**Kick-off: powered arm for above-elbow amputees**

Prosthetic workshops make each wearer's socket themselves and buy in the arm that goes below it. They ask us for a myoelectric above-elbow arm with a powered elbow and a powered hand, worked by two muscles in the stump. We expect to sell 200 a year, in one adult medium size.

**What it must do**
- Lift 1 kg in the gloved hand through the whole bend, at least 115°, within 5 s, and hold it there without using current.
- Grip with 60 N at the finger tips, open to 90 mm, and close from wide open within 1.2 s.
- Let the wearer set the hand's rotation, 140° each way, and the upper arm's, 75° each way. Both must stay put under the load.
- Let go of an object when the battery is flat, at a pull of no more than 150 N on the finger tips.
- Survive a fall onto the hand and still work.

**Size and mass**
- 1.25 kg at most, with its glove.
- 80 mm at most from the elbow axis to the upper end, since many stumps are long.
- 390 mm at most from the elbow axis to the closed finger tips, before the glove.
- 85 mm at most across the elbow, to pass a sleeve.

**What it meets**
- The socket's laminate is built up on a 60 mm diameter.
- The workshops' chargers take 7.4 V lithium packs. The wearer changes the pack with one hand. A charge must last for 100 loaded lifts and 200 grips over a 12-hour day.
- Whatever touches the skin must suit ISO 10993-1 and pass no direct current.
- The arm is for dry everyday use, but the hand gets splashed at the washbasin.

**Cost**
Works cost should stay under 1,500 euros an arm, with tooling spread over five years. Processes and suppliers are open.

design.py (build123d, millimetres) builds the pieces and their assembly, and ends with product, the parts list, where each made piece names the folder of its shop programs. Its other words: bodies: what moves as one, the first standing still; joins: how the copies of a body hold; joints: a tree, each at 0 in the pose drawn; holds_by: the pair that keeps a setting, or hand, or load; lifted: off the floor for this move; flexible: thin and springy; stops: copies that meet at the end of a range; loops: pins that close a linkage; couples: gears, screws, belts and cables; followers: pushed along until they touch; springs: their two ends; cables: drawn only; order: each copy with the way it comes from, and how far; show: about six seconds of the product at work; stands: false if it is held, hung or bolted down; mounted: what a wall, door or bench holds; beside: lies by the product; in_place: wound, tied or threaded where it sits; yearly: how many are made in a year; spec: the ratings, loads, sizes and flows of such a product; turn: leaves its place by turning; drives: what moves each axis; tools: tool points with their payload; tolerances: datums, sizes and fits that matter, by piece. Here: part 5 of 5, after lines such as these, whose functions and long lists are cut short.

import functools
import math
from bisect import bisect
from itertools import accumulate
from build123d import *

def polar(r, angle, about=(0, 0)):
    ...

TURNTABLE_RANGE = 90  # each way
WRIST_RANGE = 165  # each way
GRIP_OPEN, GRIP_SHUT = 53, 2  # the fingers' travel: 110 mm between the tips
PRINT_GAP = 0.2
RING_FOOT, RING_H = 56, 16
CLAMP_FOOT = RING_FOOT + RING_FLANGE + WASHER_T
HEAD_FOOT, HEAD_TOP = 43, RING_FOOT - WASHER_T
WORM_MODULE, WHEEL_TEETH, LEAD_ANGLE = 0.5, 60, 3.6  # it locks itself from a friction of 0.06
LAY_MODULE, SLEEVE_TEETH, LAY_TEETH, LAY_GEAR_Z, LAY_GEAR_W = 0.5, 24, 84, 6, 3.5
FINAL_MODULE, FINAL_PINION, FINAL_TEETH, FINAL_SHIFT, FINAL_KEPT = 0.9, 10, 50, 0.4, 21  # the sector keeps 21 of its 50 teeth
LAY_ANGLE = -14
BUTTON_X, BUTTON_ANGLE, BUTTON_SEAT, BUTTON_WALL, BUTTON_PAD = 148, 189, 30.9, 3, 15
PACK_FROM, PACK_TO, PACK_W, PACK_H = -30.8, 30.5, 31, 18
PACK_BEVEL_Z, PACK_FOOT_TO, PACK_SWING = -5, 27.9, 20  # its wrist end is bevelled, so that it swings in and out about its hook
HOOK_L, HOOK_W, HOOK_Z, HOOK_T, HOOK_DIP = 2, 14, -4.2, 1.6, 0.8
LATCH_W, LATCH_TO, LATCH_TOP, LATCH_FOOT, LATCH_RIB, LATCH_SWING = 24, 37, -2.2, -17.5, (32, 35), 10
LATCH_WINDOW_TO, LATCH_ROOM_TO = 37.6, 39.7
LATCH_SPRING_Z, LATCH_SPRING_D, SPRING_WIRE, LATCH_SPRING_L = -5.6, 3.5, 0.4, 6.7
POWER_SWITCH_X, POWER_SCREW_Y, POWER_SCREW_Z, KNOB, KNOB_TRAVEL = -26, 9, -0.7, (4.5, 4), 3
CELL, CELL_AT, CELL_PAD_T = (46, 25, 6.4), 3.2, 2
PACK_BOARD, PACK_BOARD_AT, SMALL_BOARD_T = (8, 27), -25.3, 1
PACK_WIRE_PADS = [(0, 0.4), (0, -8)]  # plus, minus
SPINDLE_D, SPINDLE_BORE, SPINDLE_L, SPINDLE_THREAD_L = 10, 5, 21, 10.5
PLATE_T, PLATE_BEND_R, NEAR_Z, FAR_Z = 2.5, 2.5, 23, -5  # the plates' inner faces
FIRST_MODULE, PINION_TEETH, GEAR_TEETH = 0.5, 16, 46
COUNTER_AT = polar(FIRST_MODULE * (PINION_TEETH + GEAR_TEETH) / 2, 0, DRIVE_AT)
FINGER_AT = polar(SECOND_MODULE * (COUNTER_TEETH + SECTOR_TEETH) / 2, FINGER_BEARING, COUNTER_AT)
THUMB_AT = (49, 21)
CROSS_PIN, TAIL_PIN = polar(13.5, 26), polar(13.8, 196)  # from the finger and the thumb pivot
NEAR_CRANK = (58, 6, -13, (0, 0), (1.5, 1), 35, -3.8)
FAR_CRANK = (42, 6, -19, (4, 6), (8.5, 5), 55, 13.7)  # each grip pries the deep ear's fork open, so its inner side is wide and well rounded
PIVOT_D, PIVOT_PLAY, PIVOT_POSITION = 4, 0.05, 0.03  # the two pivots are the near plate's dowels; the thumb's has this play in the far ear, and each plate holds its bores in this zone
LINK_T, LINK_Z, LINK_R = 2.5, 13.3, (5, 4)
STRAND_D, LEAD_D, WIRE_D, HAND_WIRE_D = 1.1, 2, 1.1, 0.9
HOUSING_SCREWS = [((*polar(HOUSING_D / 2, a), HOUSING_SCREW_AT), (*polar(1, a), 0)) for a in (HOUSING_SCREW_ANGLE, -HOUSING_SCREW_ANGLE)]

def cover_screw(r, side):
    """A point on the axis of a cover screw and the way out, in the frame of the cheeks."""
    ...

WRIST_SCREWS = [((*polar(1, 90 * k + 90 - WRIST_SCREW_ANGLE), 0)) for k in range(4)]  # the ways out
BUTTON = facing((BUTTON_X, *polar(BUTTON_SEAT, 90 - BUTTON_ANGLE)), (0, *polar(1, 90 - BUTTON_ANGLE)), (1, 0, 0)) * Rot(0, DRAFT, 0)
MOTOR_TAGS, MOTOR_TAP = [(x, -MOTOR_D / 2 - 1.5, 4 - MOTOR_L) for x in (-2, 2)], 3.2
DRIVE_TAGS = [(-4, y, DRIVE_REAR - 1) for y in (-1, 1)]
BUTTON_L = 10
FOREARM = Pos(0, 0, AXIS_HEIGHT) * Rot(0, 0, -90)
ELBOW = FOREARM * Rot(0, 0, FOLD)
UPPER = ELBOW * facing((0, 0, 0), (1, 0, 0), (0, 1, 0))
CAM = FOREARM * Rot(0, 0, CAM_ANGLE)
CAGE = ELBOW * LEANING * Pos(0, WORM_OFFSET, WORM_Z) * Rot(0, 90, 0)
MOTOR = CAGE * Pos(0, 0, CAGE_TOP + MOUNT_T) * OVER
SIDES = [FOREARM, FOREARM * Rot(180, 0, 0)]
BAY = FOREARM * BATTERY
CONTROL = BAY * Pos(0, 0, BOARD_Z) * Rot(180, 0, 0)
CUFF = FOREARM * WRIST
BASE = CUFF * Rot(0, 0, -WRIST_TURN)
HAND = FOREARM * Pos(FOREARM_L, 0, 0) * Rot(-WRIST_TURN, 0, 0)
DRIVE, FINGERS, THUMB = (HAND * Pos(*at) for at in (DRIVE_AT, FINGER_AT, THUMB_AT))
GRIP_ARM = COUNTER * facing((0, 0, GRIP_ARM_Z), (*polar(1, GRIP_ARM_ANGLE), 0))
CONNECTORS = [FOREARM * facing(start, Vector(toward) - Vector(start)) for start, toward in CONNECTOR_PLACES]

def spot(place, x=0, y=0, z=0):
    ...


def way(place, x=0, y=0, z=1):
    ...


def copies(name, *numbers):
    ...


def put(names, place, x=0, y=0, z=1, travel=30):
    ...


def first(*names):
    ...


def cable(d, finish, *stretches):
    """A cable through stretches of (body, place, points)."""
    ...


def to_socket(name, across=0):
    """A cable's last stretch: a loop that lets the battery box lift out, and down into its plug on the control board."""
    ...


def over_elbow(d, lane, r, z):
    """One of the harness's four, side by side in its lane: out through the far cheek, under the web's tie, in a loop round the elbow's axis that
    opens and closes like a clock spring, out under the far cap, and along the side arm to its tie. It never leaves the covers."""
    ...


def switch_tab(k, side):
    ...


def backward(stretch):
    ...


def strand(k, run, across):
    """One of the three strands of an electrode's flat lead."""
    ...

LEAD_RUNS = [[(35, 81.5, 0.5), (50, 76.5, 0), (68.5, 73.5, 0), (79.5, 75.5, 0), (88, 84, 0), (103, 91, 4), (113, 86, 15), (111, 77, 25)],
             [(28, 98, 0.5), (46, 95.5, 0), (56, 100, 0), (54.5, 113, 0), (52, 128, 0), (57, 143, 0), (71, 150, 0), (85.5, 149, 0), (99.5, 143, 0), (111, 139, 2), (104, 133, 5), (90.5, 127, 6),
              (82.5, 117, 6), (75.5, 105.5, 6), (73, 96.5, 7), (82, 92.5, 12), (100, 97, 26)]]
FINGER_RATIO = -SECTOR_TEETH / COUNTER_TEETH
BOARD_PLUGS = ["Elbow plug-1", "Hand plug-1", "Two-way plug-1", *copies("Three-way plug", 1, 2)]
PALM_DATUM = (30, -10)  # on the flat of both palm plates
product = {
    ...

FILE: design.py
    "stops": [
        *({"joint": "turntable", "at": end, "between": ["Turntable stop-1", "Socket ring-1"]} for end in (-TURNTABLE_RANGE, TURNTABLE_RANGE)),
        *({"joint": "wrist", "at": end, "between": ["Wrist stop-1", "Wrist insert-1"]} for end in (-WRIST_RANGE, WRIST_RANGE)),
        {"joint": "grip", "at": -GRIP_OPEN, "between": ["Grip arm-1", "Grip stop-1"]},
        {"joint": "latch", "at": 0, "between": ["Battery latch-1", "Battery case-1"]},
        {"joint": "latch", "at": LATCH_SWING, "between": ["Battery latch-1", "Battery box-1"]},
    ],
    "loops": [{"between": ["link", "thumb"], "at": spot(THUMB, *TAIL_PIN, LINK_Z + LINK_T / 2), "axis": way(HAND)}],
    "couples": [
        {"follows": "layshaft", "drive": "elbow", "ratio": -FINAL_TEETH / FINAL_PINION, "between": ["Layshaft-1", "Elbow sector-1"]},
        {"follows": "wheel", "drive": "layshaft", "ratio": -LAY_TEETH / SLEEVE_TEETH, "between": ["Wheel pinion-1", "Lay gear-1"]},
        {"follows": "worm", "drive": "wheel", "ratio": WHEEL_TEETH, "between": ["Worm-1", "Worm wheel-1"]},
        {"follows": "countershaft", "drive": "grip", "ratio": FINGER_RATIO, "between": ["Countershaft-1", "Finger sector-1"]},
        {"follows": "pinion", "drive": "countershaft", "ratio": -GEAR_TEETH / PINION_TEETH, "between": ["Drive pinion-1", "Counter gear-1"]},
    ],
    "followers": [{"joint": f"{end} limit", "between": [f"Limit plunger-{k}", "Limit cam-1"], "toward": -1} for k, end in ((1, "flexion"), (2, "extension"))],
    "springs": [{"copy": "Latch spring-1", "from": ["forearm", spot(BAY, LATCH_ROOM_TO, 0, LATCH_SPRING_Z)], "to": ["latch", spot(BAY, LATCH_ROOM_TO - LATCH_SPRING_L, 0, LATCH_SPRING_Z)]}],
    "drives": [
        # Worm, gears and pivots are greased. Neither drive has a brake of its own: the worm and the hand motor's back-drive lock hold the load
        # 15 mN m x 1050 x 0.37 through the worm x 0.86 through two spur stages; the peak is at the 2.5 A limit, and is 5.1 N m from rest, with a friction of 0.17 at the worm
        # Its slip clutch gives way at 15 N m on the forearm, when the worm's bearings carry 48 N
        {"joint": "elbow", "by": ["Elbow motor-1", "Elbow motor shaft-1"], "rated": 5, "peak": 7.4, "speed": 40, "brake": True},
        # 0.65 N m x 12.2 x 0.87 through two spur stages, 125 rpm / 12.2: 130 mm a second at the tips; the peak, at the 1.8 A limit, is 60 N there
        {"joint": "grip", "by": ["Hand gearmotor-1", "Hand gearmotor shaft-1"], "rated": 6.9, "peak": 7.8, "speed": 61, "brake": True},
    ],
    "tools": [{"on": "Thumb core-1", "at": spot(HAND, 80, 15, 10), "payload_kg": 1}],  # the middle of the grasp, which thumb and fingers share
    # Rail VBAT, 7.4 V, 2.6 A at most: two protected cells > slide switch (the stop: it cuts both drives) > 3 A resettable fuse on the pack board > contact pins > control board.
    # Rail +5V, 100 mA: regulator on the control board, for the microcontroller and both electrode amplifiers.
    # Elbow motor, 1.7 A: a MOSFET bridge (5 A) on gate driver U3, with dead time; comparator U5 chops its current at 2.5 A, also in a start or a stall; plug J2.
    # Each of its two wires runs through one limit switch. When one opens, the controller sees the current fail and brakes the motor through the switch's diode, which also lets it drive back.
    # Hand gearmotor, 1.6 A: the same bridge on U4, chopped at 1.8 A; plug J3; two wires through the wrist spindle. Its stroke ends on the work or on the grip stop.
    # One bridge runs at a time, on their common shunt, and the controller stops it after 0.3 s at its limit.
    # Electrodes: +5V, ground and signal on plugs J5 and J6, through the inline connectors, to two analogue inputs. Each bar is coupled through a capacitor on its amplifier board. Mode button: plug J4. Pack thermistor: the middle contact pin.
    "cables": [
        *(strand(k, run, across) for k, run in enumerate(LEAD_RUNS) for across in (-STRAND_D, 0, STRAND_D)),
        *(cable(LEAD_D, "grey plastic", ("socket", CONNECTORS[k], (0, 0, 0), (0, 0, -3)),
                ("upper arm", UPPER, (x, 10.3, RING_FOOT + RING_H - 2), (x, 10.3, CLAMP_FOOT), (x - 3, 6, HEAD_FOOT + 9), (-12.5, 0.5 - 2.2 * k, HEAD_FOOT + 2), (-12.5, -2 - 2.2 * k, HEAD_FOOT - 1.5)),
                *over_elbow(LEAD_D, lane, 7.6, z), to_socket(f"electrode {k + 1}"))
          for k, (x, lane, z) in enumerate(((-5.8, -2, -24.3), (-8.2, 0, -26.5)))),
        cable(WIRE_D, "red plastic", ("upper arm", MOTOR, MOTOR_TAGS[0], (-2, -13.4, -27)), ("upper arm", ELBOW, (38, -14, -9), (29, -15, -10)), switch_tab(0, -1)),
        cable(WIRE_D, "black plastic", ("upper arm", MOTOR, MOTOR_TAGS[1], (2, -13.4, -27)), ("upper arm", ELBOW, (37, -16, -5), *((*polar(24, a), -6.5) for a in (-48, -80, -115, -150, -185))), switch_tab(1, -1)),
        cable(WIRE_D, "red plastic", backward(switch_tab(0, 1)), ("upper arm", ELBOW, (20, -10, -9.5), (30, -12.5, -11.5)), *over_elbow(WIRE_D, 1.5, 9.3, -24.2), to_socket("elbow", -1)),
        cable(WIRE_D, "black plastic", backward(switch_tab(1, 1)), ("upper arm", ELBOW, *((*polar(r, a), -8.7) for r, a in ((19, 152), (23.5, -185), (24, -150), (24, -115), (24, -80), (25, -48))), (31, -14.5, -11)),
              *over_elbow(WIRE_D, 2.5, 9.3, -25.5), to_socket("elbow", 1)),
        *(cable(HAND_WIRE_D, colour, ("hand", DRIVE, (tag[0], tag[1], tag[2] + 0.1), (-10, tag[1], tag[2] + 0.1)), ("hand", HAND, (4, side * 0.7 - 1.2, -15), (4, side * 0.7, FAR_Z), (1, side * 0.7, -0.5), (-SPINDLE_L, side * 0.7, 0)),
                ("forearm", FOREARM, (195, -8, 3 + side)), to_socket("hand", side)) for tag, side, colour in zip(DRIVE_TAGS, (-1, 1), ("red plastic", "black plastic"))),
        *(cable(WIRE_D, "white plastic", ("forearm", FOREARM * BUTTON, (2 * side, 0, -BUTTON_L - 2), (2 * side, -5, -BUTTON_L - 3)), ("forearm", FOREARM, (BUTTON_X + 2 * side - 4, -17, -12)), to_socket("button", side)) for side in (-1, 1)),
        *(cable(WIRE_D, colour, ("forearm", BAY, *run)) for colour, run in (
            ("red plastic", [(CELL_AT - CELL[0] / 2, 4, -8), (-22, 4, -9), (POWER_SWITCH_X + 0.7, 4, -9.3)]),
            ("red plastic", [(POWER_SWITCH_X, 0, -9.8), (POWER_SWITCH_X, 0.2, -13), (PACK_BOARD_AT, PACK_WIRE_PADS[0][1], -16)]),
            ("black plastic", [(CELL_AT - CELL[0] / 2, -8, -13), (-22, -8, -13.3), (PACK_BOARD_AT, PACK_WIRE_PADS[1][1], -16)]),
            ("blue plastic", [(CELL_AT - CELL[0] / 2, -4, -7.5), (-21, -2, -10.5), (CELL_AT - CELL[0] / 2, 0, -13.5)]))),
    ],
    "order": [
        {"group": "worm drive", "steps": [first("Worm cage-1"), put(["Foot bearing outer-1", "Foot bearing inner-1"], CAGE), put("Worm-1", CAGE),
                                          put(["Top bearing outer-1", "Top bearing inner-1"], CAGE), put("Motor mount-1", CAGE), put(["Elbow motor-1", "Elbow motor shaft-1"], CAGE), put(copies("Motor screw", 1, 2), CAGE, z=-1)]},
        {"group": "wheel", "steps": [first("Wheel pinion-1"), put(["Worm wheel-1", "Wheel bush-1"], ELBOW, z=-1)]},
        {"group": "lay gear", "steps": [first("Lay gear-1"), put("Tolerance ring-1", ELBOW, z=-1)]},
        {"group": "layshaft", "steps": [first("Layshaft-1"), put("@lay gear", ELBOW, z=-1, travel=40)]},
        {"group": "shaft", "steps": [first("Elbow shaft-1"), put("Elbow sector-1", ELBOW), put("@wheel", ELBOW, z=-1, travel=45), put("Limit cam-1", ELBOW, z=-1), put("Cam pin-1", CAM, 0, 1, 0)]},
        {"group": "near cheek", "steps": [first("Near cheek-1"), put(["Elbow bearing outer-1", "Elbow bearing inner-1"], ELBOW, z=-1), put([*copies("Hard stop", 1, 2), "Lay bush-1"], ELBOW, z=-1)]},
        {"group": "gears", "steps": [first("@shaft"), put("@layshaft", ELBOW, *polar(1, LAY_ANGLE), 0)]},  # they overlap, and go in meshed
        first("Far cheek-1"),
        put(["Elbow bearing outer-2", "Elbow bearing inner-2"], ELBOW), put("Lay bush-2", ELBOW),
        *(step for k in (1, 2) for step in (put([f"Limit switch-{k}", f"Limit plunger-{k}"], ELBOW), put(f"Limit diode-{k}", ELBOW))),
        put(copies("Limit screw", 1, 2, 3, 4), ELBOW),
        put("@gears", ELBOW, travel=45),
        put("@worm drive", CAGE, 0, 1, 0, 45),
        put(copies("Cage dowel", 1, 2), ELBOW, z=-1), put(copies("Cage screw", 1, 2), ELBOW, z=-1),
        put("Frame head-1", UPPER),
        put("@near cheek", ELBOW),
        put("Cheek dowel-1", ELBOW), put("Cheek dowel-2", ELBOW, z=-1),
        put(copies("Cheek screw", 1, 2), ELBOW), put(copies("Cheek screw", 3, 4), ELBOW, z=-1),
        *(put(f"Arm driver-{k + 1}", side) for k, side in enumerate(SIDES)),
        {"put": ["Cable tie-1"], "in_place": "tied"},
        put("Elbow housing-1", UPPER, travel=75),
        *(put(f"Housing screw-{k + 1}", UPPER, *out) for k, (_, out) in enumerate(HOUSING_SCREWS)),
        put("Rear cover-1", UPPER, z=-1),
        put(copies("Cover screw", 1, 2), ELBOW, *cover_screw(1, 1)[1]),
        *(put(names, UPPER) for names in ("Turntable stop-1", "Turntable washer-1", "Socket ring-1", "Turntable washer-2", "Turntable clamp-1", copies("Turntable spring", 1, 2, 3, 4), copies("Clamp screw", 1, 2, 3, 4), "Top plate-1")),
        {"group": "shell", "steps": [first("Forearm shell-1"), put("Edging-1", FOREARM, -1, 0, 0, 95), put(["Mode button-1", "Mode button cap-1"], FOREARM * BUTTON),
                                     {"put": ["Button nut-1"], "path": [way(FOREARM * BUTTON, z=-25), way(FOREARM, -170, 0, 0)]}, put(copies("Side arm", 1, 2), FOREARM, -1, 0, 0, 90),
                                     put("Tie saddle-1", FOREARM)]},
        put("@shell", FOREARM, *polar(1, -20), 0, 90),
        *(put(names, side) for k, side in enumerate(SIDES) for names in (copies("Arm screw", *range(4 * k + 1, 4 * k + 5)), f"Elbow cap-{k + 1}", f"Cap screw-{k + 1}")),
        {"put": ["Arm tie-1"], "in_place": "tied"},
        {"group": "index", "steps": [first("Finger core-2"), put("Index cover-1", HAND)]},
        {"group": "middle", "steps": [first("Finger core-1"), put("Middle cover-1", HAND)]},
        {"group": "thumb", "steps": [first("Thumb core-1"), put("Thumb cover-1", HAND), put("Thumb sleeve-1", HAND, z=-1), put("Thumb link-1", HAND, z=-1), put("Tail pin-1", HAND, z=-1)]},
        {"group": "digits", "steps": [first("Finger sleeve-1"), *(put(names, HAND) for names in ("@middle", "Finger sector-1", "Cross pin-1", "Finger spacer-1", "@thumb", "@index", "Finger collar-2", "Finger screw-2")),
                                      put("Finger collar-1", HAND, z=-1), put("Finger screw-1", HAND, z=-1)]},
        {"group": "near plate", "steps": [first("Near palm plate-1"), put(copies("Gear bush", 2, 3), HAND), put("Thumb pivot-1", HAND)]},
        {"group": "far plate", "steps": [first("Far palm plate-1"), put("Gear bush-1", HAND, z=-1), put("Finger pivot-1", HAND, z=-1, travel=45), put("Grip stop-1", HAND), put("Grip stop screw-1", HAND, z=-1),
                                         put("Gear guard-1", HAND), put(copies("Guard screw", 1, 2), HAND, z=-1)]},
        {"group": "counter gear", "steps": [first("Counter gear-1"), put("Grip ring-1", HAND, z=-1)]},
        {"group": "counter", "steps": [first("Countershaft-1"), put("Grip arm-1", GRIP_ARM), put("@counter gear", HAND)]},
        {"group": "hand motor", "steps": [first("Hand gearmotor-1", "Hand gearmotor shaft-1"), put("Drive pinion-1", HAND)]},
        {"group": "insert", "steps": [first("Wrist insert-1"), put("Wrist bush-1", CUFF, z=-1), put("Wrist washer-1", CUFF)]},

        {"group": "hand", "steps": [first("Hand base-1"), put(["Wrist stop-1", "Wrist spindle-1"], BASE, travel=40), put(copies("Far plate dowel", 1, 2), HAND, z=-1),
                                    put("@far plate", HAND, z=-1, travel=55), put(copies("Far plate screw", 1, 2), HAND, z=-1),
                                    *(put(names, HAND, travel=45) for names in ("@digits", "@counter", "@near plate", copies("Near plate screw", 1, 2), copies("Pivot cap", 1, 3))),
                                    put("@hand motor", HAND, z=-1, travel=50), *(put(names, HAND, z=-1) for names in (copies("Flange screw", 1, 2), "Drive cap-1", "Pivot cap-2")),
                                    *(put(name, BASE, z=-1) for name in ("@insert", "Thrust washer-1", "Wrist spring-1", "Lock nut-1", "Lock nut-2"))]},
        put("@hand", CUFF),
        *(put(f"Wrist screw-{k + 1}", CUFF, *out) for k, out in enumerate(WRIST_SCREWS)),
        # the hand is on, and every lead comes out through the battery window: they are plugged into the board before the box snaps in
        {"group": "latch", "steps": [first("Battery latch-1"), put("Latch spring-1", BAY, 1, 0, 0)]},
        {"group": "board", "steps": [first("Control board-1"), put(BOARD_PLUGS, CONTROL), put(copies("Contact pin", 1, 2, 3), BAY)]},
        {"group": "box", "steps": [first("Battery box-1"), {"put": ["@latch"], "path": [way(BAY, -12, 0, 0), way(BAY, z=20)]}, put("Latch pin-1", BAY, 0, 1, 0), put("Latch pin-2", BAY, 0, -1, 0),
                                   put("Eject spring-1", BAY), put("@board", CONTROL), put(copies("Board screw", 1, 2, 3, 4), CONTROL)]},
        put("@box", BAY, travel=45),
        {"group": "cells", "steps": [first("Battery floor-1"), *(put(name, BAY) for name in ("Pack board-1", "Cell-1", "Cell-2", "Cell pad-1"))]},
        {"group": "pack", "steps": [first("Battery case-1"), put(["Power switch-1", "Power knob-1"], BAY, z=-1), put(copies("Switch screw", 1, 2), BAY), put("@cells", BAY, z=-1)]},
        {"put": ["@pack"], "turn": {"at": spot(BAY, PACK_FROM - PRINT_GAP), "axis": way(BAY, 0, -1, 0), "angle": PACK_SWING},
         "path": [way(BAY * Rot(0, -PACK_SWING, 0), HOOK_L, 0, 0), way(BAY, z=25)]},
        *(step for k in (1, 2) for step in (
            {"group": f"electrode {k}", "steps": [first(f"Electrode case-{k}"), put(copies("Electrode bar", 3 * k - 2, 3 * k - 1, 3 * k), FOREARM), put(f"Amplifier board-{k}", FOREARM, z=-1),
                                                  put(f"Electrode lid-{k}", FOREARM, z=-1), put(f"Trimmer plug-{k}", FOREARM, z=-1)]},
            put(f"@electrode {k}", FOREARM, travel=60))),
        *(step for k in (2, 1) for step in (put(f"Lead socket-{k}", FOREARM, travel=60), put(f"Lead plug-{k}", CONNECTORS[k - 1], travel=7))),
        put("Glove-1", FOREARM, travel=90),
    ],
    "show": [
        {"move": {"grip": -GRIP_OPEN, "elbow": -95}, "seconds": 2},
        {"move": {"wrist": 70, "turntable": 20}, "seconds": 1},
        {"move": {"grip": 0}, "seconds": 1},
        {"move": {"elbow": 0, "wrist": 0, "turntable": 0}, "seconds": 2},
    ],
    # each palm plate is measured from its inner face, the finger pivot's bore and the countershaft's
    "tolerances": {name: {"datums": [[*PALM_DATUM, inner], [*FINGER_AT, PLATE_T / 2], [*COUNTER_AT, PLATE_T / 2]],
                          "features": [{"at": [x, y, z + PLATE_T / 2], "size": "H7", "position": PIVOT_POSITION} for x, y, z in ((*FINGER_AT, 0), (*COUNTER_AT, 0), (*THUMB_AT, crank[-1]))]}
                   for name, inner, crank in (("Near palm plate", 0, NEAR_CRANK), ("Far palm plate", PLATE_T, FAR_CRANK))},
    "stands": False,
    "mounted": ["Socket ring-1"],
    "beside": ["Glove-1"],  # in use it is stretched over the hand and wrist
    "spec": {
        "grams": 1020,
        "volts": 7.4,
        "loads": [{"joint": "elbow", "newton_metres": 4.4}, {"joint": "grip", "newtons": 60}],  # 1 kg in the gloved hand, and the grip at the finger tips
    },
}
